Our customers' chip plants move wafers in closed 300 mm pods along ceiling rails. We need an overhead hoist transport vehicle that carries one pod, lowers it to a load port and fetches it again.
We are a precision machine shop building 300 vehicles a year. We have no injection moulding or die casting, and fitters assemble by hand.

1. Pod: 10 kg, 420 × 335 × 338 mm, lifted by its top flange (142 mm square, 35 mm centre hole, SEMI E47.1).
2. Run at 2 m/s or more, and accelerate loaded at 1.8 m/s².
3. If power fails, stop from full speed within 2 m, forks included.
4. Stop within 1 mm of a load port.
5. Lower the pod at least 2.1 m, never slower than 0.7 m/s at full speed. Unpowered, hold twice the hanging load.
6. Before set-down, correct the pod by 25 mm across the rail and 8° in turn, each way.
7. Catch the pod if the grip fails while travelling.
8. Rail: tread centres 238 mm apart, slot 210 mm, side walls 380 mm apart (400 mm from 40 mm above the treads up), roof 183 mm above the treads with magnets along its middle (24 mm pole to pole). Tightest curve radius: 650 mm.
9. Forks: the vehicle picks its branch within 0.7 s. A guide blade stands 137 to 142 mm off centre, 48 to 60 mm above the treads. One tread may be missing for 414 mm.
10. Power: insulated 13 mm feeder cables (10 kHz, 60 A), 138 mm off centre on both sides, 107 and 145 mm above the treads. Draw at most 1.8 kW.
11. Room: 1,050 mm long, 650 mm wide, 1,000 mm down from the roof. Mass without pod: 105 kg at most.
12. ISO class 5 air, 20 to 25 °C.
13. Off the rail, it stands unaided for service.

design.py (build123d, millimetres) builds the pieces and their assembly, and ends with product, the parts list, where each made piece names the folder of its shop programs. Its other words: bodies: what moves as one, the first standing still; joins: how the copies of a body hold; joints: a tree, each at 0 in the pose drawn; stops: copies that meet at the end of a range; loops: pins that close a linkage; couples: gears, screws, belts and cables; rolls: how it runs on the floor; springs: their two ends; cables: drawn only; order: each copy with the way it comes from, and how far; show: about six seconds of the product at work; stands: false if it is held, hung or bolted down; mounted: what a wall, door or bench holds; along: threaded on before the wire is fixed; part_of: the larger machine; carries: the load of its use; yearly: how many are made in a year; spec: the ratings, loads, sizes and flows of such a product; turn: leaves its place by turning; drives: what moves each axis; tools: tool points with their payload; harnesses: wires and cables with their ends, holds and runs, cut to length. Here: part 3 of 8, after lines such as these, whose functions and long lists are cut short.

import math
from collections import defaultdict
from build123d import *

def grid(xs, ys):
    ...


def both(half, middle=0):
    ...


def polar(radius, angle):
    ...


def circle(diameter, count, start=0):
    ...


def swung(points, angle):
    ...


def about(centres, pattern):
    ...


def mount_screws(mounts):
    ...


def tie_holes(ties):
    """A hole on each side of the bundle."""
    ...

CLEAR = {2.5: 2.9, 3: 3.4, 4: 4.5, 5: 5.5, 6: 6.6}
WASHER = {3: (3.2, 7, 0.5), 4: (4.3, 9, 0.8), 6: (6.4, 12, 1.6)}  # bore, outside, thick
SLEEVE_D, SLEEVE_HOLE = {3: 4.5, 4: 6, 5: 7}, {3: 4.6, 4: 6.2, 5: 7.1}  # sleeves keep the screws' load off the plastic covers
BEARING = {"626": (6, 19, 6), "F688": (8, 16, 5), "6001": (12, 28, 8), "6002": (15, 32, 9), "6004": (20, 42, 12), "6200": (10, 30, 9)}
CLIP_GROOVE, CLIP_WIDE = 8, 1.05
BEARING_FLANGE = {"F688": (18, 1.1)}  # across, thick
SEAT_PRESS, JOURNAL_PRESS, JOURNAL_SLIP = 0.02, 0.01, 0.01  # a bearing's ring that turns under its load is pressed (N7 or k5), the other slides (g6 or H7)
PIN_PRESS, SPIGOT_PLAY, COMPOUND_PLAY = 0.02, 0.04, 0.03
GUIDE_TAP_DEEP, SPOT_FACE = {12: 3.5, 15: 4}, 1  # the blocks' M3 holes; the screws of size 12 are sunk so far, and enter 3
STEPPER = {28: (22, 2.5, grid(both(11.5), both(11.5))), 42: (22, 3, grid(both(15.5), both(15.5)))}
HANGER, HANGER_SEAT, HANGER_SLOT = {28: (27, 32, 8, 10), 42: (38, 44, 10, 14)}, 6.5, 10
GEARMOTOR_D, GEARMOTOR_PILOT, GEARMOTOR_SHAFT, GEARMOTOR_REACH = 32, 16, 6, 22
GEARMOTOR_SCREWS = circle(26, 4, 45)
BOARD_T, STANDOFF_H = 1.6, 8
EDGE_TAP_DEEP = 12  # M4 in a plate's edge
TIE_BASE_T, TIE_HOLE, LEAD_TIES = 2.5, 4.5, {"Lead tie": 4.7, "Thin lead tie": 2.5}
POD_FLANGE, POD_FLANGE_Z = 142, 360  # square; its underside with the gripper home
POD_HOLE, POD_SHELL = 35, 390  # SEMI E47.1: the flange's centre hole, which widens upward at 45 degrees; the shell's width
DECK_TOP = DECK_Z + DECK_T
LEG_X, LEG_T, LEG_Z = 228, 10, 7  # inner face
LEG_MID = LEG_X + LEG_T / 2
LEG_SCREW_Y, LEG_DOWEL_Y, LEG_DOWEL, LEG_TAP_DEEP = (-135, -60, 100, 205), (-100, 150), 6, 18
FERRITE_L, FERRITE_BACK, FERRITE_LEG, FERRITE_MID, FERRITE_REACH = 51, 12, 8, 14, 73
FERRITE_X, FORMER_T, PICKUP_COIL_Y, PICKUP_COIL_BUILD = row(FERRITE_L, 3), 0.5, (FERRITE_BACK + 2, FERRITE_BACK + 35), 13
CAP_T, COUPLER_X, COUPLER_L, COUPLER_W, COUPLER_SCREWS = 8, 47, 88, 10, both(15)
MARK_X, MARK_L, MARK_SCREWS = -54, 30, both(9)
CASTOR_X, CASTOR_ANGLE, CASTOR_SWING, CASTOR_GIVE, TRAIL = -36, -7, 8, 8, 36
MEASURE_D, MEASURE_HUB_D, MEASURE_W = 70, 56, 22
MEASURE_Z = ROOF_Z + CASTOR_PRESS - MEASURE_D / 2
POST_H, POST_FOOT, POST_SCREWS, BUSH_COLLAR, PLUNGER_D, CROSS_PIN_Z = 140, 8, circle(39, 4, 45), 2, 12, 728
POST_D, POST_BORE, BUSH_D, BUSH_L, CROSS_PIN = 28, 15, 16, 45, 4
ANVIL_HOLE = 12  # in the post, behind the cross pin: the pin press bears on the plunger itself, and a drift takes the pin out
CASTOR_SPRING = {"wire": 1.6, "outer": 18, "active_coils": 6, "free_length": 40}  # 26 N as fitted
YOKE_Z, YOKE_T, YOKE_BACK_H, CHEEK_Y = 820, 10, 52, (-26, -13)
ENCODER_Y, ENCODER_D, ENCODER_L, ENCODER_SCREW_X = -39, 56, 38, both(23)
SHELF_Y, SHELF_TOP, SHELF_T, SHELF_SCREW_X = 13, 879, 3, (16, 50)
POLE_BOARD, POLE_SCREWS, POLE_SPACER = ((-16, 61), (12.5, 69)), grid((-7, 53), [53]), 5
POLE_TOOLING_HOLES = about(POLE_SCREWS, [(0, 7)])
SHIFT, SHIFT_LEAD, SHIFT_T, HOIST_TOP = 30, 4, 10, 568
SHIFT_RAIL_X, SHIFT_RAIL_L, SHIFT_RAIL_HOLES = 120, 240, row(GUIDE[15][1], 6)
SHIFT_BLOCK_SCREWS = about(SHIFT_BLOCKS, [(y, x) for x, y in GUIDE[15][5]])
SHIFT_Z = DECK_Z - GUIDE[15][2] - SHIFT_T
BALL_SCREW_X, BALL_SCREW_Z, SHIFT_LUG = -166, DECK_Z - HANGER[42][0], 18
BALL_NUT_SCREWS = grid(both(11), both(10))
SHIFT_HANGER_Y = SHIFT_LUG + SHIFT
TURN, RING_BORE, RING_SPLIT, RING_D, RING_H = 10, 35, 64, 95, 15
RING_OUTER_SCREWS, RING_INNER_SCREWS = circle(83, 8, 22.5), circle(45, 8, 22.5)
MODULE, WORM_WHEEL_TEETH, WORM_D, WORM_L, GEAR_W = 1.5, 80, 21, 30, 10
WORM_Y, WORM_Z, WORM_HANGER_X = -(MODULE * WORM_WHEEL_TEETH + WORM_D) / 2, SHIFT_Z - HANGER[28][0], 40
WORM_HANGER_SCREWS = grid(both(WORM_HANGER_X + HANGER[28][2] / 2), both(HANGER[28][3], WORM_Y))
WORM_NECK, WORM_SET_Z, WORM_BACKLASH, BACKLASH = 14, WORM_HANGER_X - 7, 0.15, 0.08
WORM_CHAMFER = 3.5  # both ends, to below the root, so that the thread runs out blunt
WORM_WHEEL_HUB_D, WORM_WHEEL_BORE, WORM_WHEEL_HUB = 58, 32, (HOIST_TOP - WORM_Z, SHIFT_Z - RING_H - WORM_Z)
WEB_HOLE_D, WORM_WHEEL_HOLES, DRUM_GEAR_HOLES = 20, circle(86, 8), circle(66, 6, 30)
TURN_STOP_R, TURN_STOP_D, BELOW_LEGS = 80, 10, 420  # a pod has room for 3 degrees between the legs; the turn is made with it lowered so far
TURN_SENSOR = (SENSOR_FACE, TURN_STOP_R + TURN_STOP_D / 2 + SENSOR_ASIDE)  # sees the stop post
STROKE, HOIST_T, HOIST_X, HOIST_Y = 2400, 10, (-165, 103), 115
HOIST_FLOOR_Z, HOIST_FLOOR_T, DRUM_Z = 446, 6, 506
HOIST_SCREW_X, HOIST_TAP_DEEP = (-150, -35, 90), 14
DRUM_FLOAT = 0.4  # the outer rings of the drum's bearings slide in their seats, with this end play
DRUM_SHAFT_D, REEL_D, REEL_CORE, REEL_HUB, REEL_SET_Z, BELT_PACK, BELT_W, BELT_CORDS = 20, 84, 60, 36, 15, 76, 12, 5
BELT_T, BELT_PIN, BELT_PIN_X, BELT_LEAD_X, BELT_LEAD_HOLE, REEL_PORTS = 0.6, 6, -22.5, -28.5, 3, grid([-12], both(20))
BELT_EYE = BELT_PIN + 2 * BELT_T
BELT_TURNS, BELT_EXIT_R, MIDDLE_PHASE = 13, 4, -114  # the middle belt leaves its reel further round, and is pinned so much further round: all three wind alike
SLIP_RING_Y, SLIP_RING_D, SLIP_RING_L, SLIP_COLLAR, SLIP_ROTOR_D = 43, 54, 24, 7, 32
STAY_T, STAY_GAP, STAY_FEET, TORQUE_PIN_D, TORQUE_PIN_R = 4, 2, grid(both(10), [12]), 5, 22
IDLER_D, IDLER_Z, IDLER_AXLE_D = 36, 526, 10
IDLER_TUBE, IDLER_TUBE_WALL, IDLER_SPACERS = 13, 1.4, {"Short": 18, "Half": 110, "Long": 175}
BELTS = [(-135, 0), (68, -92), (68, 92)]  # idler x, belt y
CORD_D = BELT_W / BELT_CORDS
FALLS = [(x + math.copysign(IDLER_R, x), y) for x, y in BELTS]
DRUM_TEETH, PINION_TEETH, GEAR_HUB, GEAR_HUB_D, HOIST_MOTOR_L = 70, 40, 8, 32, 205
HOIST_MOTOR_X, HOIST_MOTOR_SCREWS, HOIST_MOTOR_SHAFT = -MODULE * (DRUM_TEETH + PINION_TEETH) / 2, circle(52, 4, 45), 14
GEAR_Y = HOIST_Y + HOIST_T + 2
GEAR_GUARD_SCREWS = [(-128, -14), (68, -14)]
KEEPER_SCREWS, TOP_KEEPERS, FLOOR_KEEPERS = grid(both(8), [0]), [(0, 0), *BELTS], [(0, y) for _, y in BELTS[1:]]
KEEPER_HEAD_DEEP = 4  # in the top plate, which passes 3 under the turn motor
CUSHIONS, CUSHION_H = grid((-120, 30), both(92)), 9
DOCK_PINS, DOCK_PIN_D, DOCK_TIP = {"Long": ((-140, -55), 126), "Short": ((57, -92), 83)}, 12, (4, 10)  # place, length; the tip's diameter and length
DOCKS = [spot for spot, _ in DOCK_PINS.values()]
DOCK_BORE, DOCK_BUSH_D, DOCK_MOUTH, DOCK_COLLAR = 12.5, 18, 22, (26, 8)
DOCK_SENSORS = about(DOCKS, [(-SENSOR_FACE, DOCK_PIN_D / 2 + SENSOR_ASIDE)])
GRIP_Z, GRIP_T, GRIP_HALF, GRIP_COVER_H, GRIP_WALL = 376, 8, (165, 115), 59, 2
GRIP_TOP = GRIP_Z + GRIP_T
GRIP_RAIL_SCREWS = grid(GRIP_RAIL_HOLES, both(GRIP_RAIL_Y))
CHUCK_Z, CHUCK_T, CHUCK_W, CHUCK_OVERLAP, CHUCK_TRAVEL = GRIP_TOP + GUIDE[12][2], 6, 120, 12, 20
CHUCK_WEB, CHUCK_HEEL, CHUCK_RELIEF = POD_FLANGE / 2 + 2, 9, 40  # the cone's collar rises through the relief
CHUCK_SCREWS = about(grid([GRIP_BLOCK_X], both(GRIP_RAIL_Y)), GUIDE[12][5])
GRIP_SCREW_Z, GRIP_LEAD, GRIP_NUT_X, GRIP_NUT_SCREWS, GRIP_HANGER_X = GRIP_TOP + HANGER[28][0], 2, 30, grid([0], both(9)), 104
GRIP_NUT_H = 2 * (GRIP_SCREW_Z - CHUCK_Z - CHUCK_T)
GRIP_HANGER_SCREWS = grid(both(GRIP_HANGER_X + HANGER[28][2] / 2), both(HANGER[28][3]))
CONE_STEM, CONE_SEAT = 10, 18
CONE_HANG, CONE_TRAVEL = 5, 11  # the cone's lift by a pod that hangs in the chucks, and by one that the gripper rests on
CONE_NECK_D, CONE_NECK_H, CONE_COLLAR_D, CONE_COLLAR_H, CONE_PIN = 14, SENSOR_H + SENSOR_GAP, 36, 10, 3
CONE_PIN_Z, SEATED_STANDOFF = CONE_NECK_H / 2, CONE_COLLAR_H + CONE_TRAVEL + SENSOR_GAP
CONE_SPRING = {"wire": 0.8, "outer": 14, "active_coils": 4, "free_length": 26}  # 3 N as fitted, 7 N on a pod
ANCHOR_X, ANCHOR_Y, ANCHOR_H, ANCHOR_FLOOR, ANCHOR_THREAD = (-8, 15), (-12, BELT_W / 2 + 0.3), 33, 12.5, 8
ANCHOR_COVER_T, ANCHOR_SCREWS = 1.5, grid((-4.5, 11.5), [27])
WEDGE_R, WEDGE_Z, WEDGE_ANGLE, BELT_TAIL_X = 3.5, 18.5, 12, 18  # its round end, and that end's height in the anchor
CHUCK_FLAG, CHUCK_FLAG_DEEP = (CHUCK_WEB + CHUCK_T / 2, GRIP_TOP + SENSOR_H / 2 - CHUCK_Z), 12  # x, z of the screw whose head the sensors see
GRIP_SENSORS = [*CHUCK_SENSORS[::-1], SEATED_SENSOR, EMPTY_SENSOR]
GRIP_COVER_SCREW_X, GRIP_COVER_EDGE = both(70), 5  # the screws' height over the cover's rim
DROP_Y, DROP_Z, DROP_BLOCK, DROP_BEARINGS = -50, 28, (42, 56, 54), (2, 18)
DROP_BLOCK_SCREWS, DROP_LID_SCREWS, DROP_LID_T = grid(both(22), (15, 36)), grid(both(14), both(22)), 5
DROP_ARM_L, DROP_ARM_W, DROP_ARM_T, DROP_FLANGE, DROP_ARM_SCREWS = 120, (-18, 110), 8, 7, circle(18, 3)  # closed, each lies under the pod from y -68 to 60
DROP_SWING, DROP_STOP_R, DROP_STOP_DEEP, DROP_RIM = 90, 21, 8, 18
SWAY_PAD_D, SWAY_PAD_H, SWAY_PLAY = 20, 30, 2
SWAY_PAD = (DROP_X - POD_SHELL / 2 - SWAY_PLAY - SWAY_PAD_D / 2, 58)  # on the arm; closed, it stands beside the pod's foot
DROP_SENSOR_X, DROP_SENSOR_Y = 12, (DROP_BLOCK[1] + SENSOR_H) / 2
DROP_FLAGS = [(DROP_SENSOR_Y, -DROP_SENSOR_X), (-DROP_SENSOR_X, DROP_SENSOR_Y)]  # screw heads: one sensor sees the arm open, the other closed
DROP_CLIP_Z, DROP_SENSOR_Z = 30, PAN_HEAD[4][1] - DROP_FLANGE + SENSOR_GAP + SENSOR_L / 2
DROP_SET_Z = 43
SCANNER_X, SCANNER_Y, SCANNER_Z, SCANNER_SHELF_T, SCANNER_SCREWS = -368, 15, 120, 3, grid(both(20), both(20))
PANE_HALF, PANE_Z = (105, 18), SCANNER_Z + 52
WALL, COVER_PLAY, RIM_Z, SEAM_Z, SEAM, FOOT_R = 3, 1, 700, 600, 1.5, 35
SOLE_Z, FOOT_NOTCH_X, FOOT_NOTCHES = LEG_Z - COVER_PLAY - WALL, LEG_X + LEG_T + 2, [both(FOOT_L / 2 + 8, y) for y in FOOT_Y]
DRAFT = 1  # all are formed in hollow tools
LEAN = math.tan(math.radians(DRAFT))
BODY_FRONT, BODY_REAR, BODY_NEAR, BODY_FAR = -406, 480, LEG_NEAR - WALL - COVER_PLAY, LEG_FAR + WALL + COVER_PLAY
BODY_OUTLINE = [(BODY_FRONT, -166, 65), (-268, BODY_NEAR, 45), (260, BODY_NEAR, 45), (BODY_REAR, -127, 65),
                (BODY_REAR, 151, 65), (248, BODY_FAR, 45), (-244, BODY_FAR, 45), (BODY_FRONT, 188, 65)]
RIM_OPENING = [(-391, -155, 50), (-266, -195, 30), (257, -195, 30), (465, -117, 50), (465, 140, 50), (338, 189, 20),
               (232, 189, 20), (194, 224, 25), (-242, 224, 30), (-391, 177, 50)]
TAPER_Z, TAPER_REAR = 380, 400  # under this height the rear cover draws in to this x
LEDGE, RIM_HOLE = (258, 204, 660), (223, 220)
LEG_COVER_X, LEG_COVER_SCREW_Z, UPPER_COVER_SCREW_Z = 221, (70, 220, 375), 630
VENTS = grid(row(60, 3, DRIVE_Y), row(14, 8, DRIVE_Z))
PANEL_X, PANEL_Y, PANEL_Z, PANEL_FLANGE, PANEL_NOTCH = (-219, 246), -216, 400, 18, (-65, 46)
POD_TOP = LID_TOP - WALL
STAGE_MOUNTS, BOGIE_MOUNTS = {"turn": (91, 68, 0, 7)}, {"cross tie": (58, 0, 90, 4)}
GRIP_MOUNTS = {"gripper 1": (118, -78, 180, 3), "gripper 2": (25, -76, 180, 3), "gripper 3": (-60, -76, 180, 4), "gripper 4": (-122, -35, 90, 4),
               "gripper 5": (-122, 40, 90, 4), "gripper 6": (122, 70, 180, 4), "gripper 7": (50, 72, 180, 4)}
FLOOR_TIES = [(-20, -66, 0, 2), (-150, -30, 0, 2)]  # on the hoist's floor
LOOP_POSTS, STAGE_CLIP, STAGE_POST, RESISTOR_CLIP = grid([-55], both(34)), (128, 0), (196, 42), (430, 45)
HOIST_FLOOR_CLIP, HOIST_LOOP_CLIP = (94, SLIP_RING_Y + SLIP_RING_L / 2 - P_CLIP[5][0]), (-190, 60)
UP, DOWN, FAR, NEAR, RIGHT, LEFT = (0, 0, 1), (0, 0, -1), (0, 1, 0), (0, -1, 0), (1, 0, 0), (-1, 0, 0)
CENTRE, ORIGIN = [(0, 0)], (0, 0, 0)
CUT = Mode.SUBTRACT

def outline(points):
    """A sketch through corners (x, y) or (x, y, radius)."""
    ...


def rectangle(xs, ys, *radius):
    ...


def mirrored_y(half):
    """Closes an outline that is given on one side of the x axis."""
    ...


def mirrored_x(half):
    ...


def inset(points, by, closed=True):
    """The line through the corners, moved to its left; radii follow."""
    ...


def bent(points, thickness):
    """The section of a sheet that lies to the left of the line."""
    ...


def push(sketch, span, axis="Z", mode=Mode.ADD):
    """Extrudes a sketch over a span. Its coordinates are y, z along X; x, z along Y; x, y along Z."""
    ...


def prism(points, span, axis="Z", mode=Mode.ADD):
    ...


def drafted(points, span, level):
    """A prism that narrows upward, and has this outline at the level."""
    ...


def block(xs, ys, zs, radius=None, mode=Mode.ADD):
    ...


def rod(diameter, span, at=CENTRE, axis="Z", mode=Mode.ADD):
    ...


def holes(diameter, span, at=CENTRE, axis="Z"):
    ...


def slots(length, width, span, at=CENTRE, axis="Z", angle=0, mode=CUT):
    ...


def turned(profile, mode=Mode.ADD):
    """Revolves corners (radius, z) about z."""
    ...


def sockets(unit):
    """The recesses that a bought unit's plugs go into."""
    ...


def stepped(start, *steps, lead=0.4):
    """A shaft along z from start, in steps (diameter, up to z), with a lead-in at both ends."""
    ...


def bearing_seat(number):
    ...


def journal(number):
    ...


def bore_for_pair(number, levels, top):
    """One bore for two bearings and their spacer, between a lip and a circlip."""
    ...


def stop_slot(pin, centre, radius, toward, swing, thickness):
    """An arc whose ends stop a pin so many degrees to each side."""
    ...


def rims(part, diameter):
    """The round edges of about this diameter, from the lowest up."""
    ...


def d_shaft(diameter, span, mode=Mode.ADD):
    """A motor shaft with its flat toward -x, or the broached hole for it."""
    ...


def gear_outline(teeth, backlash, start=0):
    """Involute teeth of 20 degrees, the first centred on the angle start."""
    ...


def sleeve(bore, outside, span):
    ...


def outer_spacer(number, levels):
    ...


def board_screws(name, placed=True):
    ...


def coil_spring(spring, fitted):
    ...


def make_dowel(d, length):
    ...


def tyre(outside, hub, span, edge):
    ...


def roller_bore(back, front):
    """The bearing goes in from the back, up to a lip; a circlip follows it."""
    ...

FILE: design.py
def round_middle_leg(build, ys, mode=Mode.ADD):
    prism(rectangle(both(1.5 * FERRITE_L + build), both(FERRITE_MID / 2 + build), *[build] * bool(build)), ys, "Y", mode)


def make_pickup_former():
    ys = (PICKUP_COIL_Y[0] - 1, PICKUP_COIL_Y[1] + 1)
    with BuildPart() as part:
        round_middle_leg(FORMER_T, ys)
        round_middle_leg(0, ys, CUT)
    return part.part


def make_pickup_coil():
    with BuildPart() as part:
        round_middle_leg(PICKUP_COIL_BUILD, PICKUP_COIL_Y)
        fillet(part.edges().group_by(Axis.Y)[0] + part.edges().group_by(Axis.Y)[-1], 2)
        round_middle_leg(FORMER_T, PICKUP_COIL_Y, CUT)
    return part.part


def make_pickup_cap():
    screws = [COUPLER_X + x for x in COUPLER_SCREWS] + [MARK_X + x for x in MARK_SCREWS]
    with BuildPart() as part:
        block(both(1.5 * FERRITE_L), (0, CAP_T), both(FERRITE_MID / 2))
        holes(3, (0, CAP_T), grid(screws, [0]), "Y")
        holes(4, (0, CAP_T), grid(FERRITE_X, [0]), "Y")
    return part.part


def cap_sensor(length, screw_x):
    with BuildPart() as part:
        block(both(length / 2), (0, COUPLER_W), both(4), 1)
        holes(CLEAR[3], (0, COUPLER_W), grid(screw_x, [0]), "Y")
    return part.part


def make_signal_coupler():
    return cap_sensor(COUPLER_L, COUPLER_SCREWS)


def make_mark_sensor():
    return cap_sensor(MARK_L, MARK_SCREWS)


# ================================================================ measuring castor
def make_castor_post():
    """The cross pin in its window limits the plunger's lift and swing."""
    pin = CROSS_PIN_Z - DECK_TOP
    with BuildPart() as part:
        stepped(0, (48, POST_FOOT), (POST_D, POST_H))
        holes(POST_BORE, (50, POST_H))
        holes(BUSH_D, (POST_H - BUSH_L - 1, POST_H))
        holes(CLEAR[4], (0, POST_FOOT), POST_SCREWS)
        prism(rectangle(both(4), (pin - CASTOR_GIVE - 2, pin + 2), 2), (0, POST_D / 2), "X", CUT)
        holes(ANVIL_HOLE, (-POST_D / 2, 0), [(0, pin)], "X")
    return part.part


def make_castor_bush():
    with BuildPart() as part:
        stepped(-BUSH_L, (BUSH_D + 0.06, 0), (24, BUSH_COLLAR))
        holes(PLUNGER_D, (-BUSH_L, BUSH_COLLAR))
    return part.part


def make_castor_plunger():
    pin = CROSS_PIN_Z - YOKE_Z
    with BuildPart() as part:
        stepped(pin - 10, (PLUNGER_D - 0.1, 0))
        holes(6, (-14, 0))
        holes(CROSS_PIN - PIN_PRESS, both(PLUNGER_D), [(0, pin)], "X")
    return part.part


def make_castor_spring():
    return coil_spring(CASTOR_SPRING, YOKE_Z - DECK_TOP - POST_H - BUSH_COLLAR)


def make_castor_yoke():
    """The bearings' outer rings slide into the cheek (H7), and their flanges locate the axle both ways."""
    flange, sunk = BEARING_FLANGE["F688"]
    axle, (outer, inner), back = [(TRAIL, MEASURE_Z - YOKE_Z)], CHEEK_Y, (2 * TRAIL + 1, 2 * TRAIL + 9)
    encoder_screws = about(axle, grid(ENCODER_SCREW_X, [0]))
    with BuildPart() as part:
        prism([(-10, 0), (back[1], 0), (back[1], YOKE_BACK_H), (back[0], YOKE_BACK_H), (back[0], YOKE_T, 6.5), (-10, YOKE_T)], (outer, SHELF_Y), "Y")
        prism([(-10, 0), (back[1], 0), (back[1], YOKE_BACK_H), (back[0], YOKE_BACK_H, 6.5), (back[0], 62), (back[0] - 8, 70), (8, 70), (0, 62),
               (0, YOKE_T, 6.5), (-10, YOKE_T)], CHEEK_Y, "Y")
        block(back, (outer, 22), (0, YOKE_BACK_H))
        holes(BEARING["F688"][1], CHEEK_Y, axle, "Y")
        for face in CHEEK_Y:
            holes(flange + 1, both(sunk, face), axle, "Y")
        holes(CLEAR[3], CHEEK_Y, encoder_screws, "Y")
        holes(6.5, (inner - 5, inner), encoder_screws, "Y")
        holes(CLEAR[6], (0, YOKE_T))
        holes(4, (SHELF_Y - EDGE_TAP_DEEP, SHELF_Y), grid(SHELF_SCREW_X, [YOKE_T / 2]), "Y")
    return part.part


def make_measuring_axle():
    """z runs from the wheel's middle toward the encoder. The hub is held by retaining compound."""
    with BuildPart() as part:
        stepped(-MEASURE_W / 2, (8 - COMPOUND_PLAY, MEASURE_W / 2), (10, -CHEEK_Y[1]), (journal("F688"), -ENCODER_Y - 7))
    return part.part


def make_measuring_hub():
    with BuildPart() as part:
        rod(MEASURE_HUB_D, both(MEASURE_W / 2))
        holes(8, both(MEASURE_W / 2))
        holes(12, both(MEASURE_W / 2), circle(34, 6))
    return part.part


def make_measuring_tyre():
    return tyre(MEASURE_D, MEASURE_HUB_D, both(MEASURE_W / 2), 3)


def make_encoder_coupling():
    with BuildPart() as part:
        stepped(0, (10, 1), (16, 5), (14, 8), (16, 12))
        holes(8, (0, 12))
    return part.part


def make_encoder_spacer():
    return sleeve(CLEAR[3], 7, (0, CHEEK_Y[0] - ENCODER_Y))


def make_encoder_case():
    with BuildPart() as part:
        stepped(-ENCODER_L, (ENCODER_D, -3), (ENCODER_D - 1, 0), lead=1)
        holes(8.1, (-12, 0))
        holes(3, (-6, 0), grid(ENCODER_SCREW_X, [0]))
    return part.part


def make_encoder_shaft():
    return make_dowel(8, 18)

def make_pole_board_shelf():
    """z = 0 is the shelf's top."""
    bottom = YOKE_Z - SHELF_TOP
    with BuildPart() as part:
        prism(bent([(62, 0), (SHELF_Y, 0, 2 * SHELF_T), (SHELF_Y, bottom)], SHELF_T), (-12, 59), "X")
        block((-12, 6), both(2 * SHELF_T, SHELF_Y), (bottom, -12), mode=CUT)
        holes(3, (-SHELF_T, 0), POLE_SCREWS)
        holes(CLEAR[4], both(SHELF_T, SHELF_Y), grid(SHELF_SCREW_X, [bottom + YOKE_T / 2]), "Y")
    return part.part


def make_pole_board_spacer():
    return sleeve(3.2, 6, (0, POLE_SPACER))


def make_pole_sensor_board():
    with BuildPart() as part:
        block(*POLE_BOARD, (0, BOARD_T), 1)
        holes(3.2, (0, BOARD_T), POLE_SCREWS)
        holes(1.5, (0, BOARD_T), POLE_TOOLING_HOLES)
    return part.part


# ================================================================ side shift and turning stage
def hanger_blank(size):
    """The axis is z; the seat lies toward +x."""
    reach, width, thick, screw = HANGER[size]
    prism(mirrored_y([(reach, width / 2), (-size / 2 - 1, width / 2, 2)]), (0, thick))
    holes(4, (reach - 12, reach), grid(both(screw), [thick / 2]), "X")


def make_motor_hanger(size):
    """The small one is slotted, so that it slips over the grip screw behind the nuts."""
    pilot, screw, screws = STEPPER[size]
    with BuildPart() as part:
        hanger_blank(size)
        holes(pilot + 0.05, (0, HANGER[size][2]))
        holes(CLEAR[screw], (0, HANGER[size][2]), screws)
        holes(2 * screw, (HANGER_SEAT, HANGER[size][2]), screws)
        if size == 28:
            block((-size, 0), both(HANGER_SLOT / 2), (0, HANGER[size][2]), mode=CUT)
    return part.part


def make_bearing_hanger(size):
    _, outside, width = BEARING["626"]
    with BuildPart() as part:
        hanger_blank(size)
        holes(bearing_seat("626"), (0, width))
        holes(outside - 4, (0, HANGER[size][2]))
    return part.part


def make_shift_plate():
    through, edge, lug = (0, SHIFT_T), SHIFT_RAIL_X + 20, BALL_SCREW_X - 17
    with BuildPart() as part:
        prism(mirrored_y([(edge, 95, 8), (-edge, 95, 8), (-edge, SHIFT_LUG, 3), (lug, SHIFT_LUG, 3)]), through)
        holes(RING_SPLIT + 4, through)
        slots(110, 36, through, grid(both(78), [0]), angle=90)
        stop_slot(TURN_STOP_D, (0, 0), TURN_STOP_R, 90, TURN, SHIFT_T)
        holes(4, through, [*RING_OUTER_SCREWS, STAGE_CLIP, *mount_screws(STAGE_MOUNTS)])
        holes(3, through, [TURN_SENSOR])
        holes(CLEAR[3], through, SHIFT_BLOCK_SCREWS)
        holes(6.5, (0, 3.5), SHIFT_BLOCK_SCREWS)
        holes(CLEAR[4], through, WORM_HANGER_SCREWS + about([(BALL_SCREW_X, 0)], BALL_NUT_SCREWS))
    return part.part


def make_shift_screw():
    """The motor's own shaft: z = 0 at its flange."""
    end = HANGER[42][2] + 2 * SHIFT_HANGER_Y
    with BuildPart() as part:
        stepped(-20, (5, 4), (10, end), (BEARING["626"][0] - COMPOUND_PLAY, end + 7))
    return part.part


def make_shift_nut():
    half = SHIFT_Z - BALL_SCREW_Z
    with BuildPart() as part:
        block(both(16), both(14), both(half), 1)
        holes(10.1, both(14), axis="Y")
        holes(4, (half - 8, half), BALL_NUT_SCREWS)
    return part.part


def make_slewing_outer_ring():
    with BuildPart() as part:
        rod(RING_D, (0, RING_H))
        holes(RING_SPLIT + 0.1, (0, RING_H))
        holes(CLEAR[4], (0, RING_H), RING_OUTER_SCREWS)
        holes(8, (0, 4), RING_OUTER_SCREWS)
    return part.part


def make_slewing_inner_ring():
    with BuildPart() as part:
        rod(RING_SPLIT, (0, RING_H))
        holes(RING_BORE, (0, RING_H))
        holes(4, (0, RING_H), RING_INNER_SCREWS)
    return part.part


def make_worm_wheel():
    """Hobbed at the worm's lead angle, right-handed. z = 0 is the middle of its teeth."""
    twist = math.degrees(GEAR_W * (MODULE / WORM_D) / (MODULE * WORM_WHEEL_TEETH / 2))
    faces = [Plane.XY.offset(side * GEAR_W / 2) * gear_outline(WORM_WHEEL_TEETH, WORM_BACKLASH, side * twist / 2) for side in both(1)]
    with BuildPart() as part:
        loft(faces, ruled=True)
        rod(WORM_WHEEL_HUB_D, WORM_WHEEL_HUB)
        holes(WORM_WHEEL_BORE, WORM_WHEEL_HUB)
        holes(CLEAR[4], WORM_WHEEL_HUB, RING_INNER_SCREWS)
        holes(WEB_HOLE_D, WORM_WHEEL_HUB, WORM_WHEEL_HOLES)
    return part.part


def make_turn_stop_post():
    """Stands on the hoist, and reaches into the shift plate's slot."""
    with BuildPart() as part:
        stepped(0, (14, 30), (TURN_STOP_D, SHIFT_Z + SHIFT_T - 1 - HOIST_TOP))
        holes(5, (0, 14))
    return part.part


def worm_blank():
    end = WORM_HANGER_X + 2
    with BuildPart() as part:
        stepped(-WORM_HANGER_X - 7, (journal("626"), -WORM_HANGER_X), (9, -WORM_HANGER_X + 3), (WORM_NECK, -WORM_L / 2), (WORM_D + 2 * MODULE, WORM_L / 2), (WORM_NECK, end))
        chamfer(rims(part, WORM_D + 2 * MODULE), WORM_CHAMFER)
        holes(5, (end - 16, end))
    return part.part


def worm_gap(radius):
    return math.pi * MODULE / 2 + BACKLASH + (2 * radius - WORM_D) * math.tan(math.radians(20))


def make_worm():
    """One start, right-handed. The motor's shaft enters at +z."""
    lead, root, tip = math.pi * MODULE, WORM_D / 2 - 1.25 * MODULE, WORM_D / 2 + MODULE
    flank = [(r, worm_gap(r) / 2) for r in (tip + 0.3, root)]
    section, blank = Plane.XZ * outline(mirrored_y(flank)), worm_blank()
    with BuildPart() as groove:
        with BuildLine():
            Helix(lead, lead, WORM_D / 2)
        sweep(section, is_frenet=True)
    with BuildPart() as part:
        add(blank)
        with Locations(*[(0, 0, k * lead) for k in range(-4, 4)]):
            add(groove.part, mode=CUT)
        holes(4, (-WORM_NECK / 2, 0), [(0, WORM_SET_Z)], "X")
    return part.part


def make_turn_motor_shaft():
    with BuildPart() as part:
        rod(5, (-20, 4))
        d_shaft(5, (4, 20))
    return part.part


# ================================================================ hoist
def make_hoist_top_plate():
    through = (0, HOIST_T)
    with BuildPart() as part:
        block(HOIST_X, both(HOIST_Y), through)
        for side in both(1):
            block((-145, -60), (side * 8, side * 88), through, 12, CUT)
        slots(150, 34, through, [(65, 0)], angle=90)
        holes(CLEAR[4], through, RING_INNER_SCREWS)
        holes(CLEAR[3], through, about(TOP_KEEPERS, KEEPER_SCREWS))
        holes(6.5, (HOIST_T - KEEPER_HEAD_DEEP, HOIST_T), about(TOP_KEEPERS, KEEPER_SCREWS))
        holes(CLEAR[5], through, [(0, TURN_STOP_R)])
        for edge in both(HOIST_Y):
            holes(5, both(HOIST_TAP_DEEP, edge), grid(HOIST_SCREW_X, [HOIST_T / 2]), "Y")
    return part.part


def hoist_side(out):
    """The drum's axis is y; the inner face is y = 0, and out is the sign of the outer one."""
    _, outside, width = BEARING["6002"]
    through, bottom, top = (0, out * HOIST_T), HOIST_FLOOR_Z + HOIST_FLOOR_T - DRUM_Z, HOIST_TOP - DRUM_Z
    prism(rectangle(HOIST_X, (bottom, top)), through, "Y")
    holes(outside - 4, through, axis="Y")
    holes(outside + JOURNAL_SLIP, (0, out * (width - 1 + DRUM_FLOAT * (out < 0))), axis="Y")
    holes(CLEAR[5], through, grid(HOIST_SCREW_X, [top - HOIST_T / 2]) + [(x, IDLER_Z - DRUM_Z) for x, _ in BELTS[:2]], "Y")
    holes(5, (bottom, bottom + HOIST_TAP_DEEP), grid(HOIST_SCREW_X, [out * HOIST_T / 2]))


def make_hoist_plain_side():
    with BuildPart() as part:
        hoist_side(-1)
        holes(50, (-HOIST_T, 0), [(HOIST_MOTOR_X, 0)], "Y")
    return part.part


def make_hoist_motor_side():
    through, screws = (0, HOIST_T), about([(HOIST_MOTOR_X, 0)], HOIST_MOTOR_SCREWS)
    with BuildPart() as part:
        hoist_side(1)
        holes(40.05, (0, 3.5), [(HOIST_MOTOR_X, 0)], "Y")
        holes(24, through, [(HOIST_MOTOR_X, 0)], "Y")
        holes(CLEAR[5], through, screws, "Y")
        holes(10, (HOIST_T - 5, HOIST_T), screws, "Y")
        holes(4, through, GEAR_GUARD_SCREWS, "Y")
    return part.part


def make_hoist_floor():
    through, (front, rear), side = (0, HOIST_FLOOR_T), HOIST_X, HOIST_Y + HOIST_T
    tip, (near, far) = HOIST_LOOP_CLIP[0] - 8, both(9, HOIST_LOOP_CLIP[1])
    with BuildPart() as part:
        prism([(front, -side), (rear, -side), (rear, side), (front, side), (front, far, 8), (tip, far, 4), (tip, near, 4), (front, near, 8)], through)
        slots(BELT_W + 12, 8, through, FALLS, angle=90)
        holes(CLEAR[5], through, grid(HOIST_SCREW_X, both(HOIST_Y + HOIST_T / 2)))
        holes(4, through, [*CUSHIONS, HOIST_FLOOR_CLIP, HOIST_LOOP_CLIP])
        holes(TIE_HOLE, through, tie_holes(FLOOR_TIES))
        holes(CLEAR[4], through, about([(0, SLIP_RING_Y)], STAY_FEET))
        holes(CLEAR[3], through, about(FLOOR_KEEPERS, KEEPER_SCREWS))
        holes(DOCK_BUSH_D, through, DOCKS)
        holes(3, through, DOCK_SENSORS)
    return part.part


def make_drum_shaft():
    """Its keyways face +x."""
    (bore, _, width), shoulder = BEARING["6002"], HOIST_Y - 1
    with BuildPart() as part:
        stepped(-HOIST_Y - HOIST_T, (journal("6002"), -shoulder), (DRUM_SHAFT_D - 0.02, shoulder), (journal("6002"), shoulder + width + 1),
                (bore - JOURNAL_SLIP, GEAR_Y + GEAR_W + GEAR_HUB))
        chamfer(rims(part, DRUM_SHAFT_D), 0.5)
        slots(20, 6, (DRUM_SHAFT_D / 2 - 3.5, DRUM_SHAFT_D), [(0, y + 8) for _, y in BELTS], "X", 90)
        slots(14, 5, (bore / 2 - 3, bore), [(0, GEAR_Y + 9.5)], "X", 90)
    return part.part


def keyway_top(bore, key):
    return (bore + key) / 2 - 0.2


def keyed_bore(bore, key, span, screw_z):
    """A bore with its keyway toward +x, and a set screw over the key."""
    holes(bore, span)
    block((0, keyway_top(bore, key)), both(key / 2), span, mode=CUT)
    holes(4, (0, bore + 5), [(0, screw_z)], "X")


def make_belt_reel(phase=0):
    """The belt's end is looped round a pin in a keyhole, whose slot is too narrow for the loop, and leaves over a rounded edge.
    Two turns always stay on, and leave the loop a fortieth of the pull."""
    inner, pin, mouth = BELT_W / 2 + 0.5, swung([(BELT_PIN_X, 0)], phase), 0.6 - REEL_CORE / 2
    slot = [(BELT_PIN_X, -2.5), (BELT_PIN_X, 2.5), (mouth, 2.5, BELT_EXIT_R), (mouth, 9.5, 2.5), (-REEL_D, 9.5), (-REEL_D, -2.5)]
    with BuildPart() as part:
        stepped(-inner - 2, (REEL_D, -inner), (REEL_CORE, inner), (REEL_D, inner + 2), (REEL_CORE + 4, 11), (REEL_HUB, 20))
        keyed_bore(DRUM_SHAFT_D, 6, both(20), REEL_SET_Z)
        holes(BELT_EYE + 0.2, (-inner - 2, inner), pin)
        prism(swung(slot, phase), (-inner - 2, inner), mode=CUT)
        holes(BELT_PIN - PIN_PRESS, both(20), pin)
        holes(BELT_LEAD_HOLE, both(20), swung([(BELT_LEAD_X, 0)], phase))
        holes(8, both(20), REEL_PORTS)
    return part.part


def make_hoist_belt():
    """The turns that lie on the reel, and the welded loop at their inner end."""
    across, pin = both(BELT_W / 2), [(BELT_PIN_X, 0)]
    with BuildPart() as part:
        rod(BELT_PACK, across)
        holes(REEL_CORE, across)
        block((-BELT_PACK / 2 + 1, BELT_PIN_X), both(BELT_T), across)
        rod(BELT_EYE, across, pin)
        holes(BELT_PIN, across, pin)
    return part.part


def make_lead_grommet():
    return sleeve(2.3, BELT_LEAD_HOLE, both(3))


def make_slip_ring_rotor():
    """z = 0 is the stator's face."""
    with BuildPart() as part:
        stepped(-SLIP_COLLAR, (SLIP_ROTOR_D, SLIP_RING_L + 1))
        holes(DRUM_SHAFT_D, (-SLIP_COLLAR, SLIP_RING_L + 1))
        holes(4, (0, SLIP_ROTOR_D / 2), [(0, -SLIP_COLLAR / 2)], "X")
    return part.part


def make_slip_ring_stator():
    with BuildPart() as part:
        stepped(0, (SLIP_RING_D, SLIP_RING_L))
        holes(SLIP_ROTOR_D + 0.1, (0, SLIP_RING_L))
        rod(TORQUE_PIN_D, (-2 * STAY_GAP - STAY_T, 0), [(0, TORQUE_PIN_R)])
    return part.part


def make_slip_ring_stay():
    """A fork round the stator's pin: it keeps the stator from turning, and lets it follow the shaft's end play and run-out.
    The drum's axis is y, and y = 0 the stator's face."""
    floor, back, top = HOIST_FLOOR_Z + HOIST_FLOOR_T - DRUM_Z, -STAY_GAP - STAY_T, -SLIP_ROTOR_D / 2 - 1
    with BuildPart() as part:
        prism(bent([(back, top), (back, floor, 2 * STAY_T), (20, floor)], STAY_T), both(16), "X")
        slots(20, TORQUE_PIN_D + 0.3, (back, 0), [(0, top)], "Y", 90)
        holes(4, (floor, floor + STAY_T), STAY_FEET)
    return part.part


def make_belt_keeper():
    """Closes the gap between the flanges of a reel or an idler, so that a slack belt can't climb out."""
    low = DRUM_Z + BELT_PACK / 2 + CORD_D - (HOIST_TOP - HOIST_T)
    with BuildPart() as part:
        prism(mirrored_x([(15, low, 4), (15, 0)]), both(BELT_W / 2 - 0.5), "Y")
        holes(3, (-8, 0), KEEPER_SCREWS)
    return part.part


def spur_gear(teeth, bore, start, web_holes=()):
    teeth_outline = gear_outline(teeth, BACKLASH, start)
    with BuildPart() as part:
        extrude(teeth_outline, GEAR_W)
        rod(GEAR_HUB_D, (0, GEAR_W + GEAR_HUB))
        keyed_bore(bore, 5, (0, GEAR_W + GEAR_HUB), GEAR_W + GEAR_HUB / 2)
        if web_holes:
            holes(WEB_HOLE_D, (0, GEAR_W), web_holes)
    return part.part


def make_drum_gear():
    return spur_gear(DRUM_TEETH, BEARING["6002"][0], 0, DRUM_GEAR_HOLES)


def make_hoist_pinion():
    return spur_gear(PINION_TEETH, HOIST_MOTOR_SHAFT, 180 / PINION_TEETH)


def make_hoist_motor_case():
    """Planetary gearbox, motor, brake and encoder, from the flange at z = 0 backward."""
    with BuildPart() as part:
        stepped(-HOIST_MOTOR_L, (52, -180), (60, 0), (40, 3))
        block(both(30), both(30), (-180, -48), 6)
        holes(HOIST_MOTOR_SHAFT + 0.1, (-25, 3))
        holes(5, (-10, 0), HOIST_MOTOR_SCREWS)
        sockets("Hoist motor case")
    return part.part


def make_hoist_motor_shaft():
    start = GEAR_Y - HOIST_Y
    with BuildPart() as part:
        stepped(-25, (HOIST_MOTOR_SHAFT, start + GEAR_W + GEAR_HUB))
        slots(14, 5, (HOIST_MOTOR_SHAFT / 2 - 3, HOIST_MOTOR_SHAFT), [(0, start + 9.5)], "X", 90)
    return part.part


def make_gear_guard():
    """y = 0 lies on the hoist's side; the drum's axis is y."""
    shell = mirrored_y([(59, 58, 50), (-45, 58, 60), (HOIST_MOTOR_X - 37, 34, 26)])
    deep = GEAR_W + GEAR_HUB + 6
    with BuildPart() as part:
        prism(shell, (0, deep), "Y")
        slots(28, 12, (0, 3), [(x - math.copysign(8, x), z) for x, z in GEAR_GUARD_SCREWS], "Y", mode=Mode.ADD)
        prism(inset(shell, 2), (0, deep - 2), "Y", CUT)
        holes(CLEAR[4], (0, 3), GEAR_GUARD_SCREWS, "Y")
        holes(11, (0, 6), [(HOIST_SCREW_X[1], HOIST_TOP - HOIST_T / 2 - DRUM_Z)], "Y")
    return part.part


def make_idler_axle():
    """Without grooves: tubes between the hoist's sides keep the idlers in line."""
    with BuildPart() as part:
        stepped(-HOIST_Y, (IDLER_AXLE_D - JOURNAL_SLIP, HOIST_Y))
        for end in both(HOIST_Y):
            holes(5, both(13, end))
    return part.part


def make_idler_spacer(kind):
    return sleeve(IDLER_TUBE - 2 * IDLER_TUBE_WALL, IDLER_TUBE, (0, IDLER_SPACERS[kind]))


def make_belt_idler():
    inner = BELT_W / 2 + 0.5
    with BuildPart() as part:
        stepped(-inner - 1.5, (IDLER_D + 6, -inner), (IDLER_D, inner), (IDLER_D + 6, inner + 1.5))
        roller_bore(*both(inner + 1.5))
    return part.part


def make_dock_bush():
    """Pressed into the hoist's floor (z = 0) from below. Its mouth gathers a pin that is 9 off."""
    collar, high = DOCK_COLLAR
    with BuildPart() as part:
        stepped(-high, (collar, 0), (DOCK_BUSH_D + 0.08, HOIST_FLOOR_T))
        turned([(0, -high), (DOCK_MOUTH / 2, -high), (DOCK_BORE / 2, -1), (DOCK_BORE / 2, HOIST_FLOOR_T), (0, HOIST_FLOOR_T)], CUT)
    return part.part


def make_cushion():
    with BuildPart() as part:
        stepped(-CUSHION_H, (20, 0), (4, HOIST_FLOOR_T))
    return part.part


# ================================================================ gripper
def make_gripper_plate():
    through, (x, y) = (0, GRIP_T), GRIP_HALF
    with BuildPart() as part:
        block(both(x), both(y), through, 20)
        for side in both(1):
            block((side * CHUCK_WEB, side * (CHUCK_WEB + CHUCK_T + CHUCK_TRAVEL)), both(CHUCK_W / 2 + 4), through, 3.5, CUT)
        holes(CONE_STEM, through)
        holes(3, through, GRIP_RAIL_SCREWS + GRIP_SENSORS + board_screws("Gripper"))
        holes(4, through, mount_screws(GRIP_MOUNTS))
        holes(CLEAR[4], through, GRIP_HANGER_SCREWS)
        holes(CLEAR[6], through, FALLS)
        holes(CLEAR[5], through, CUSHIONS + DOCKS)
        for edge in both(y):
            holes(3, both(9, edge), grid(GRIP_COVER_SCREW_X, [GRIP_T / 2]), "Y")
    return part.part


def make_chuck():
    """Its lip reaches under the 142 square top flange of a 300 mm FOUP. x = 0 is the pod's axis, z = 0 the top of its guide blocks."""
    lip, tip, back = POD_FLANGE_Z - CHUCK_Z, POD_FLANGE / 2 - CHUCK_OVERLAP, CHUCK_WEB + CHUCK_T
    section = [(CHUCK_HEEL, 0), (CHUCK_WEB, 0, 3), (CHUCK_WEB, lip, 1.5), (tip + 2, lip), (tip, lip - 1), (tip, lip - 2), (tip + 3, lip - 5),
               (back, lip - 5, 2), (back, CHUCK_T, 2), (CHUCK_HEEL, CHUCK_T)]
    with BuildPart() as part:
        prism(section, both(CHUCK_W / 2), "Y")
        holes(CHUCK_RELIEF, (0, CHUCK_T))
        holes(CLEAR[3], (0, CHUCK_T), CHUCK_SCREWS)
        holes(6.5, (CHUCK_T - SPOT_FACE, CHUCK_T), CHUCK_SCREWS)
        holes(3, (0, CHUCK_T), about([(GRIP_NUT_X, 0)], GRIP_NUT_SCREWS))
        holes(3, both(CHUCK_FLAG_DEEP, -CHUCK_W / 2), [CHUCK_FLAG], "Y")
    return part.part


def make_grip_screw():
    """The motor's own shaft, right-handed on one half and left-handed on the other."""
    end = HANGER[28][2] + 2 * GRIP_HANGER_X
    with BuildPart() as part:
        stepped(-20, (5, 4), (8, end), (BEARING["626"][0] - COMPOUND_PLAY, end + 7))
    return part.part


def make_grip_nut():
    with BuildPart() as part:
        block(both(10), both(13), both(GRIP_NUT_H / 2), 1)
        holes(8.1, both(10), axis="X")
        holes(CLEAR[3], both(GRIP_NUT_H / 2), GRIP_NUT_SCREWS)
    return part.part


def make_centring_cone():
    """Seats in the centre hole of the FOUP's top flange (SEMI E47.1), before the chucks' lips come down to it. z = 0 is the gripper plate's underside."""
    stem, top = CONE_STEM / 2 - 0.05, GRIP_T + CONE_COLLAR_H - 0.5
    hole, seat = POD_HOLE / 2, POD_FLANGE_Z - GRIP_Z - CONE_HANG
    with BuildPart() as part:
        turned([(0, seat - 4), (hole - 4, seat - 4), (hole + 2, seat + 2), (hole + 2, -CONE_SEAT), (6, -CONE_SEAT),
                (6, -CONE_TRAVEL), (stem, -CONE_TRAVEL), (stem, top - 0.5), (stem - 0.5, top), (0, top)])
        holes(CONE_PIN, both(CONE_STEM), [(0, GRIP_T + CONE_PIN_Z)], "X")
    return part.part


def make_cone_collar():
    """Pinned to the cone's stem. Its flange stands 1 over one sensor when the gripper is empty, and 1 under the other when the gripper rests on a pod.
    With a pod hanging in the chucks it is 6 and 7 from them, and their range is 2.5. The chucks open only while one of the two gives a signal."""
    with BuildPart() as part:
        stepped(0, (CONE_NECK_D, CONE_NECK_H), (CONE_COLLAR_D, CONE_COLLAR_H), lead=0.2)
        holes(CONE_STEM, (0, CONE_COLLAR_H))
        holes(CONE_PIN - PIN_PRESS, both(CONE_NECK_D), [(0, CONE_PIN_Z)], "X")
    return part.part


def make_cone_spring():
    return coil_spring(CONE_SPRING, CONE_SEAT)


def wedge_flank(off, z):
    """The point at the height z on the wedge's slanted flank, or on a line that lies so far off it."""
    across, rise = polar(1, WEDGE_ANGLE)
    return (BELT_T / 2 + WEDGE_R + (WEDGE_R + off - (z - WEDGE_Z) * rise) / across, z)


def wedge(off, top, mode=Mode.ADD):
    """The wedge, or the wedge with a layer round it. Its upright flank lies on the belt, which hangs along z."""
    centre, (u, w), across = BELT_T / 2 + WEDGE_R, polar(WEDGE_R + off, WEDGE_ANGLE), both(BELT_W / 2)
    rod(2 * (WEDGE_R + off), across, [(centre, WEDGE_Z)], "Y", mode)
    prism([(BELT_T / 2 - off, WEDGE_Z), (centre + u, WEDGE_Z + w), wedge_flank(off, top), (BELT_T / 2 - off, top)], across, "Y", mode)


def make_belt_anchor():
    """A wedge socket on a levelling stud. The pull draws the wedge up, and both plies of the belt are squeezed with 1.2 times the pull or more."""
    upright, over = -BELT_T / 2, ANCHOR_H + 1
    socket = [(upright, over), (upright, ANCHOR_FLOOR, 2.5), (*wedge_flank(BELT_T, ANCHOR_FLOOR), 2.5), (*wedge_flank(BELT_T, ANCHOR_H), 3), (ANCHOR_X[1], ANCHOR_H), (ANCHOR_X[1], over)]
    with BuildPart() as part:
        block(ANCHOR_X, ANCHOR_Y, (0, ANCHOR_H))
        prism(socket, both(ANCHOR_Y[1]), "Y", CUT)
        holes(6, (0, ANCHOR_THREAD + 3))
        holes(3, both(9, ANCHOR_Y[1]), ANCHOR_SCREWS, "Y")
    return part.part


def make_belt_wedge():
    with BuildPart() as part:
        wedge(0, ANCHOR_H - 2)
        fillet(part.edges().filter_by(Axis.Y).group_by(Axis.Z)[-1], 1)
    return part.part


def make_belt_end():
    """It goes down into the socket, round the wedge and out again; the conductors leave at its tail."""
    across = both(BELT_W / 2)
    with BuildPart() as part:
        wedge(BELT_T, ANCHOR_H - 4)
        wedge(0, ANCHOR_H - 4, CUT)
        block(both(BELT_T / 2), across, (WEDGE_Z, ANCHOR_H))
        prism(bent([wedge_flank(BELT_T, ANCHOR_H - 6), (*wedge_flank(BELT_T, ANCHOR_H), 3), (BELT_TAIL_X, ANCHOR_H)], BELT_T), across, "Y")
    return part.part


def make_anchor_cover():
    """Closes the socket's side, and ties its two cheeks together."""
    with BuildPart() as part:
        prism(rectangle(ANCHOR_X, (ANCHOR_FLOOR - 1.5, ANCHOR_H), 1), (0, ANCHOR_COVER_T), "Y")
        holes(CLEAR[3], (0, ANCHOR_COVER_T), ANCHOR_SCREWS, "Y")
    return part.part


def make_cushion_post():
    with BuildPart() as part:
        stepped(0, (14, HOIST_FLOOR_Z - CUSHION_H - GRIP_TOP))
        holes(5, (0, 12))
    return part.part


def make_dock_pin(kind):
    length, (tip, taper), r = DOCK_PINS[kind][1], DOCK_TIP, DOCK_PIN_D / 2
    with BuildPart() as part:
        turned([(0, 0), (r - 0.4, 0), (r, 0.4), (r, length - taper), (tip / 2, length), (0, length)])
        holes(5, (0, 12))
    return part.part


def gripper_body(wall, rim=0):
    """The gripper cover's outside, or with its wall the room in it. Its rim is at z = 0."""
    with BuildPart() as part:
        drafted(inset(rectangle(*map(both, GRIP_HALF), 20), wall - GRIP_WALL - COVER_PLAY), (rim, GRIP_COVER_H - wall), 0)
        fillet(part.edges().group_by(Axis.Z)[-1], 7 - wall)
    return part.part


def make_gripper_cover():
    outside, room, top = gripper_body(0), gripper_body(GRIP_WALL), both(GRIP_WALL, GRIP_COVER_H)
    with BuildPart() as part:
        add(outside)
        add(room, mode=CUT)
        slots(BELT_W + 12, 8, top, FALLS, angle=90)
        holes(16, top, CUSHIONS + DOCKS)
        holes(SLEEVE_HOLE[3], both(2 * GRIP_HALF[1]), grid(GRIP_COVER_SCREW_X, [GRIP_COVER_EDGE]), "Y")
    return part.part

# ================================================================ drop guards
def make_drop_guard_block():
    deep, wide, high = DROP_BLOCK
    with BuildPart() as part:
        block(both(deep / 2), both(wide / 2), (0, high))
        bore_for_pair("6001", DROP_BEARINGS, high)
        block(both(deep / 2), both(16), (DROP_CLIP_Z, high), mode=CUT)
        holes(3, both(8, wide / 2), grid(both(DROP_SENSOR_X), [DROP_SENSOR_Z]), "Y")
        holes(LEG_DOWEL - PIN_PRESS, (0, DROP_STOP_DEEP), [(0, DROP_STOP_R)])
        holes(CLEAR[5], both(deep / 2), DROP_BLOCK_SCREWS, "X")
        holes(4, (high - 10, high), DROP_LID_SCREWS)
    return part.part


def make_drop_guard_spacer():
    return outer_spacer("6001", DROP_BEARINGS)


def make_drop_guard_sleeve():
    return sleeve(12.1, 16, (DROP_BEARINGS[0] + BEARING["6001"][2], DROP_BEARINGS[1]))


def make_drop_guard_motor_plate():
    with BuildPart() as part:
        block(both(DROP_BLOCK[0] / 2 - 1), both(DROP_BLOCK[1] / 2), (0, DROP_LID_T), 3)
        holes(GEARMOTOR_PILOT + 0.1, (0, DROP_LID_T))
        holes(CLEAR[3], (0, DROP_LID_T), GEARMOTOR_SCREWS)
        holes(CLEAR[4], (0, DROP_LID_T), DROP_LID_SCREWS)
    return part.part


def make_drop_guard_shaft():
    bore, _, width = BEARING["6001"]
    (lower, upper), top = DROP_BEARINGS, DROP_BLOCK[2] - 6
    with BuildPart() as part:
        stepped(-DROP_FLANGE, (28, -1), (16, lower), (bore - JOURNAL_SLIP, upper + width), (bore - 0.1, DROP_CLIP_Z),
                (CLIP_GROOVE, DROP_CLIP_Z + CLIP_WIDE), (bore - 0.1, top))
        holes(GEARMOTOR_SHAFT, (top - 11.5, top))
        holes(4, (0, bore / 2), [(0, DROP_SET_Z)], "Y")
        holes(4, (-DROP_FLANGE, -1), DROP_ARM_SCREWS)
    return part.part


def make_drop_guard_arm():
    """A flap that reaches under the pod on both sides of its middle. The rear one is turned over. The block's pin stops it at both ends of the arc."""
    through, (near, far), tip, heel = (0, DROP_ARM_T), DROP_ARM_W, DROP_ARM_L, 20
    with BuildPart() as part:
        prism([(-heel, near, 14), (tip, near, 9), (tip, far, 9), (far - DROP_RIM, far, 9), (heel, heel + DROP_RIM, 12), (-heel, heel + DROP_RIM, 7)], through)
        prism([(42, 0, 6.5), (tip - DROP_RIM, 0, 6.5), (tip - DROP_RIM, 94, 6.5), (42, 34, 6.5)], through, mode=CUT)
        stop_slot(LEG_DOWEL, (0, 0), DROP_STOP_R, DROP_SWING / 2, DROP_SWING / 2, DROP_ARM_T)
        holes(CLEAR[4], through, DROP_ARM_SCREWS)
        holes(4, through, DROP_FLAGS)
        holes(6, through, [SWAY_PAD])
    return part.part


def make_sway_pad():
    with BuildPart() as part:
        stepped(-DROP_ARM_T, (6, 0), (SWAY_PAD_D, SWAY_PAD_H))
    return part.part


# ================================================================ covers
def upper_body(wall, rim=0):
    """The upper cover's outside, or with its wall the room in it. z = 0 is the seam."""
    x, y, z = LEDGE
    floor = z - SEAM_Z - wall
    with BuildPart() as step:
        extrude(Pos(0, 0, floor) * outline(inset(rectangle((x, BODY_REAR), (y, 2 * BODY_FAR), 8), -wall)), RIM_Z - SEAM_Z, dir=UP, taper=-DRAFT)
        fillet(step.edges().group_by(Axis.Z)[0], 6 + wall)
    with BuildPart() as part:
        drafted(inset(BODY_OUTLINE, wall), (rim, RIM_Z - SEAM_Z - wall), UPPER_COVER_SCREW_Z - WASHER[4][1] / 2 - SEAM_Z)
        sides = Compound(part.faces().sort_by(Axis.Z)[1:-1])
        add(step.part, mode=CUT)
        fillet([edge for edge in part.edges() if all(shape.distance_to(edge @ 0.5) < 0.01 for shape in (sides, step.part))], 10 - wall)
        fillet(part.edges().group_by(Axis.Z)[-1], 5 - wall)
    return part.part


def make_upper_cover():
    top, outside, room = RIM_Z - SEAM_Z, upper_body(0), upper_body(WALL)
    with BuildPart() as part:
        add(outside)
        add(room, mode=CUT)
        prism(RIM_OPENING, (top - WALL, top), mode=CUT)
        holes(19, (top - WALL, top), [RIM_HOLE])
        block((PANEL_X[0] - 1, PANEL_X[1] + 1), both(20, BODY_NEAR), (40, top), mode=CUT)
        prism(rectangle(both(205), (-10, POD_TOP - SEAM_Z - 1), 6.5), both(2 * WALL, BODY_FAR), "Y", CUT)
        holes(SLEEVE_HOLE[4], both(2 * BODY_FAR), grid(both(LEG_MID), [UPPER_COVER_SCREW_Z - SEAM_Z]), "Y")
    return part.part


def lower_body(wall, side, top=SEAM_Z - SEAM):
    """The outside of a leg's cover, or with its wall the room in it. Its sides and sole have their draft along x."""
    def section(reach):
        flanks = [(side * (LEG_COVER_X - 60), y) for y in (BODY_FAR, BODY_NEAR)[::side]]
        corners = BODY_OUTLINE[2:6] if side > 0 else BODY_OUTLINE[6:] + BODY_OUTLINE[:2]
        return outline(inset([(min(x, reach), y - math.copysign(LEAN, y) * (abs(x) - LEG_X) * (y in (BODY_NEAR, BODY_FAR)), *radius)
                              for x, y, *radius in flanks + corners], wall))

    with BuildPart() as part:
        if side > 0:
            loft([Pos(0, 0, wall - 2) * section(TAPER_REAR), Pos(0, 0, TAPER_Z) * section(BODY_REAR)], ruled=True)
        else:
            push(section(BODY_REAR), (wall - 2, TAPER_Z))
        split(bisect_by=Plane((side * LEG_COVER_X, 0, SOLE_Z + wall), z_dir=(-side * LEAN, 0, 1)))
        fillet(part.faces().sort_by(Axis.Z)[0].edges().sort_by_distance(ORIGIN)[1:], FOOT_R - wall)
        push(section(BODY_REAR), (TAPER_Z, top))
    return part.part


def leg_shell(end):
    """The body's outline carried down round a leg, whose outer face is at x = end."""
    side = 1 if end > 0 else -1
    add(lower_body(0, side))
    add(lower_body(WALL, side), mode=CUT)
    block((side * LEG_COVER_X, 2 * end), both(2 * BODY_FAR), (-1, SEAM_Z), mode=Mode.INTERSECT)
    holes(SLEEVE_HOLE[4], both(2 * BODY_FAR), grid([side * LEG_MID], LEG_COVER_SCREW_Z), "Y")
    slots(50, 6, both(WALL, end), VENTS, "X")
    for ys in FOOT_NOTCHES:
        block(both(FOOT_NOTCH_X), ys, (0, 2 * LEG_Z), mode=CUT)


def make_front_cover():
    with BuildPart() as part:
        leg_shell(BODY_FRONT)
        prism(rectangle(both(PANE_HALF[0], SCANNER_Y), both(PANE_HALF[1], PANE_Z), 10), both(WALL, BODY_FRONT), "X", CUT)
    return part.part


def make_rear_cover():
    with BuildPart() as part:
        leg_shell(BODY_REAR)
    return part.part
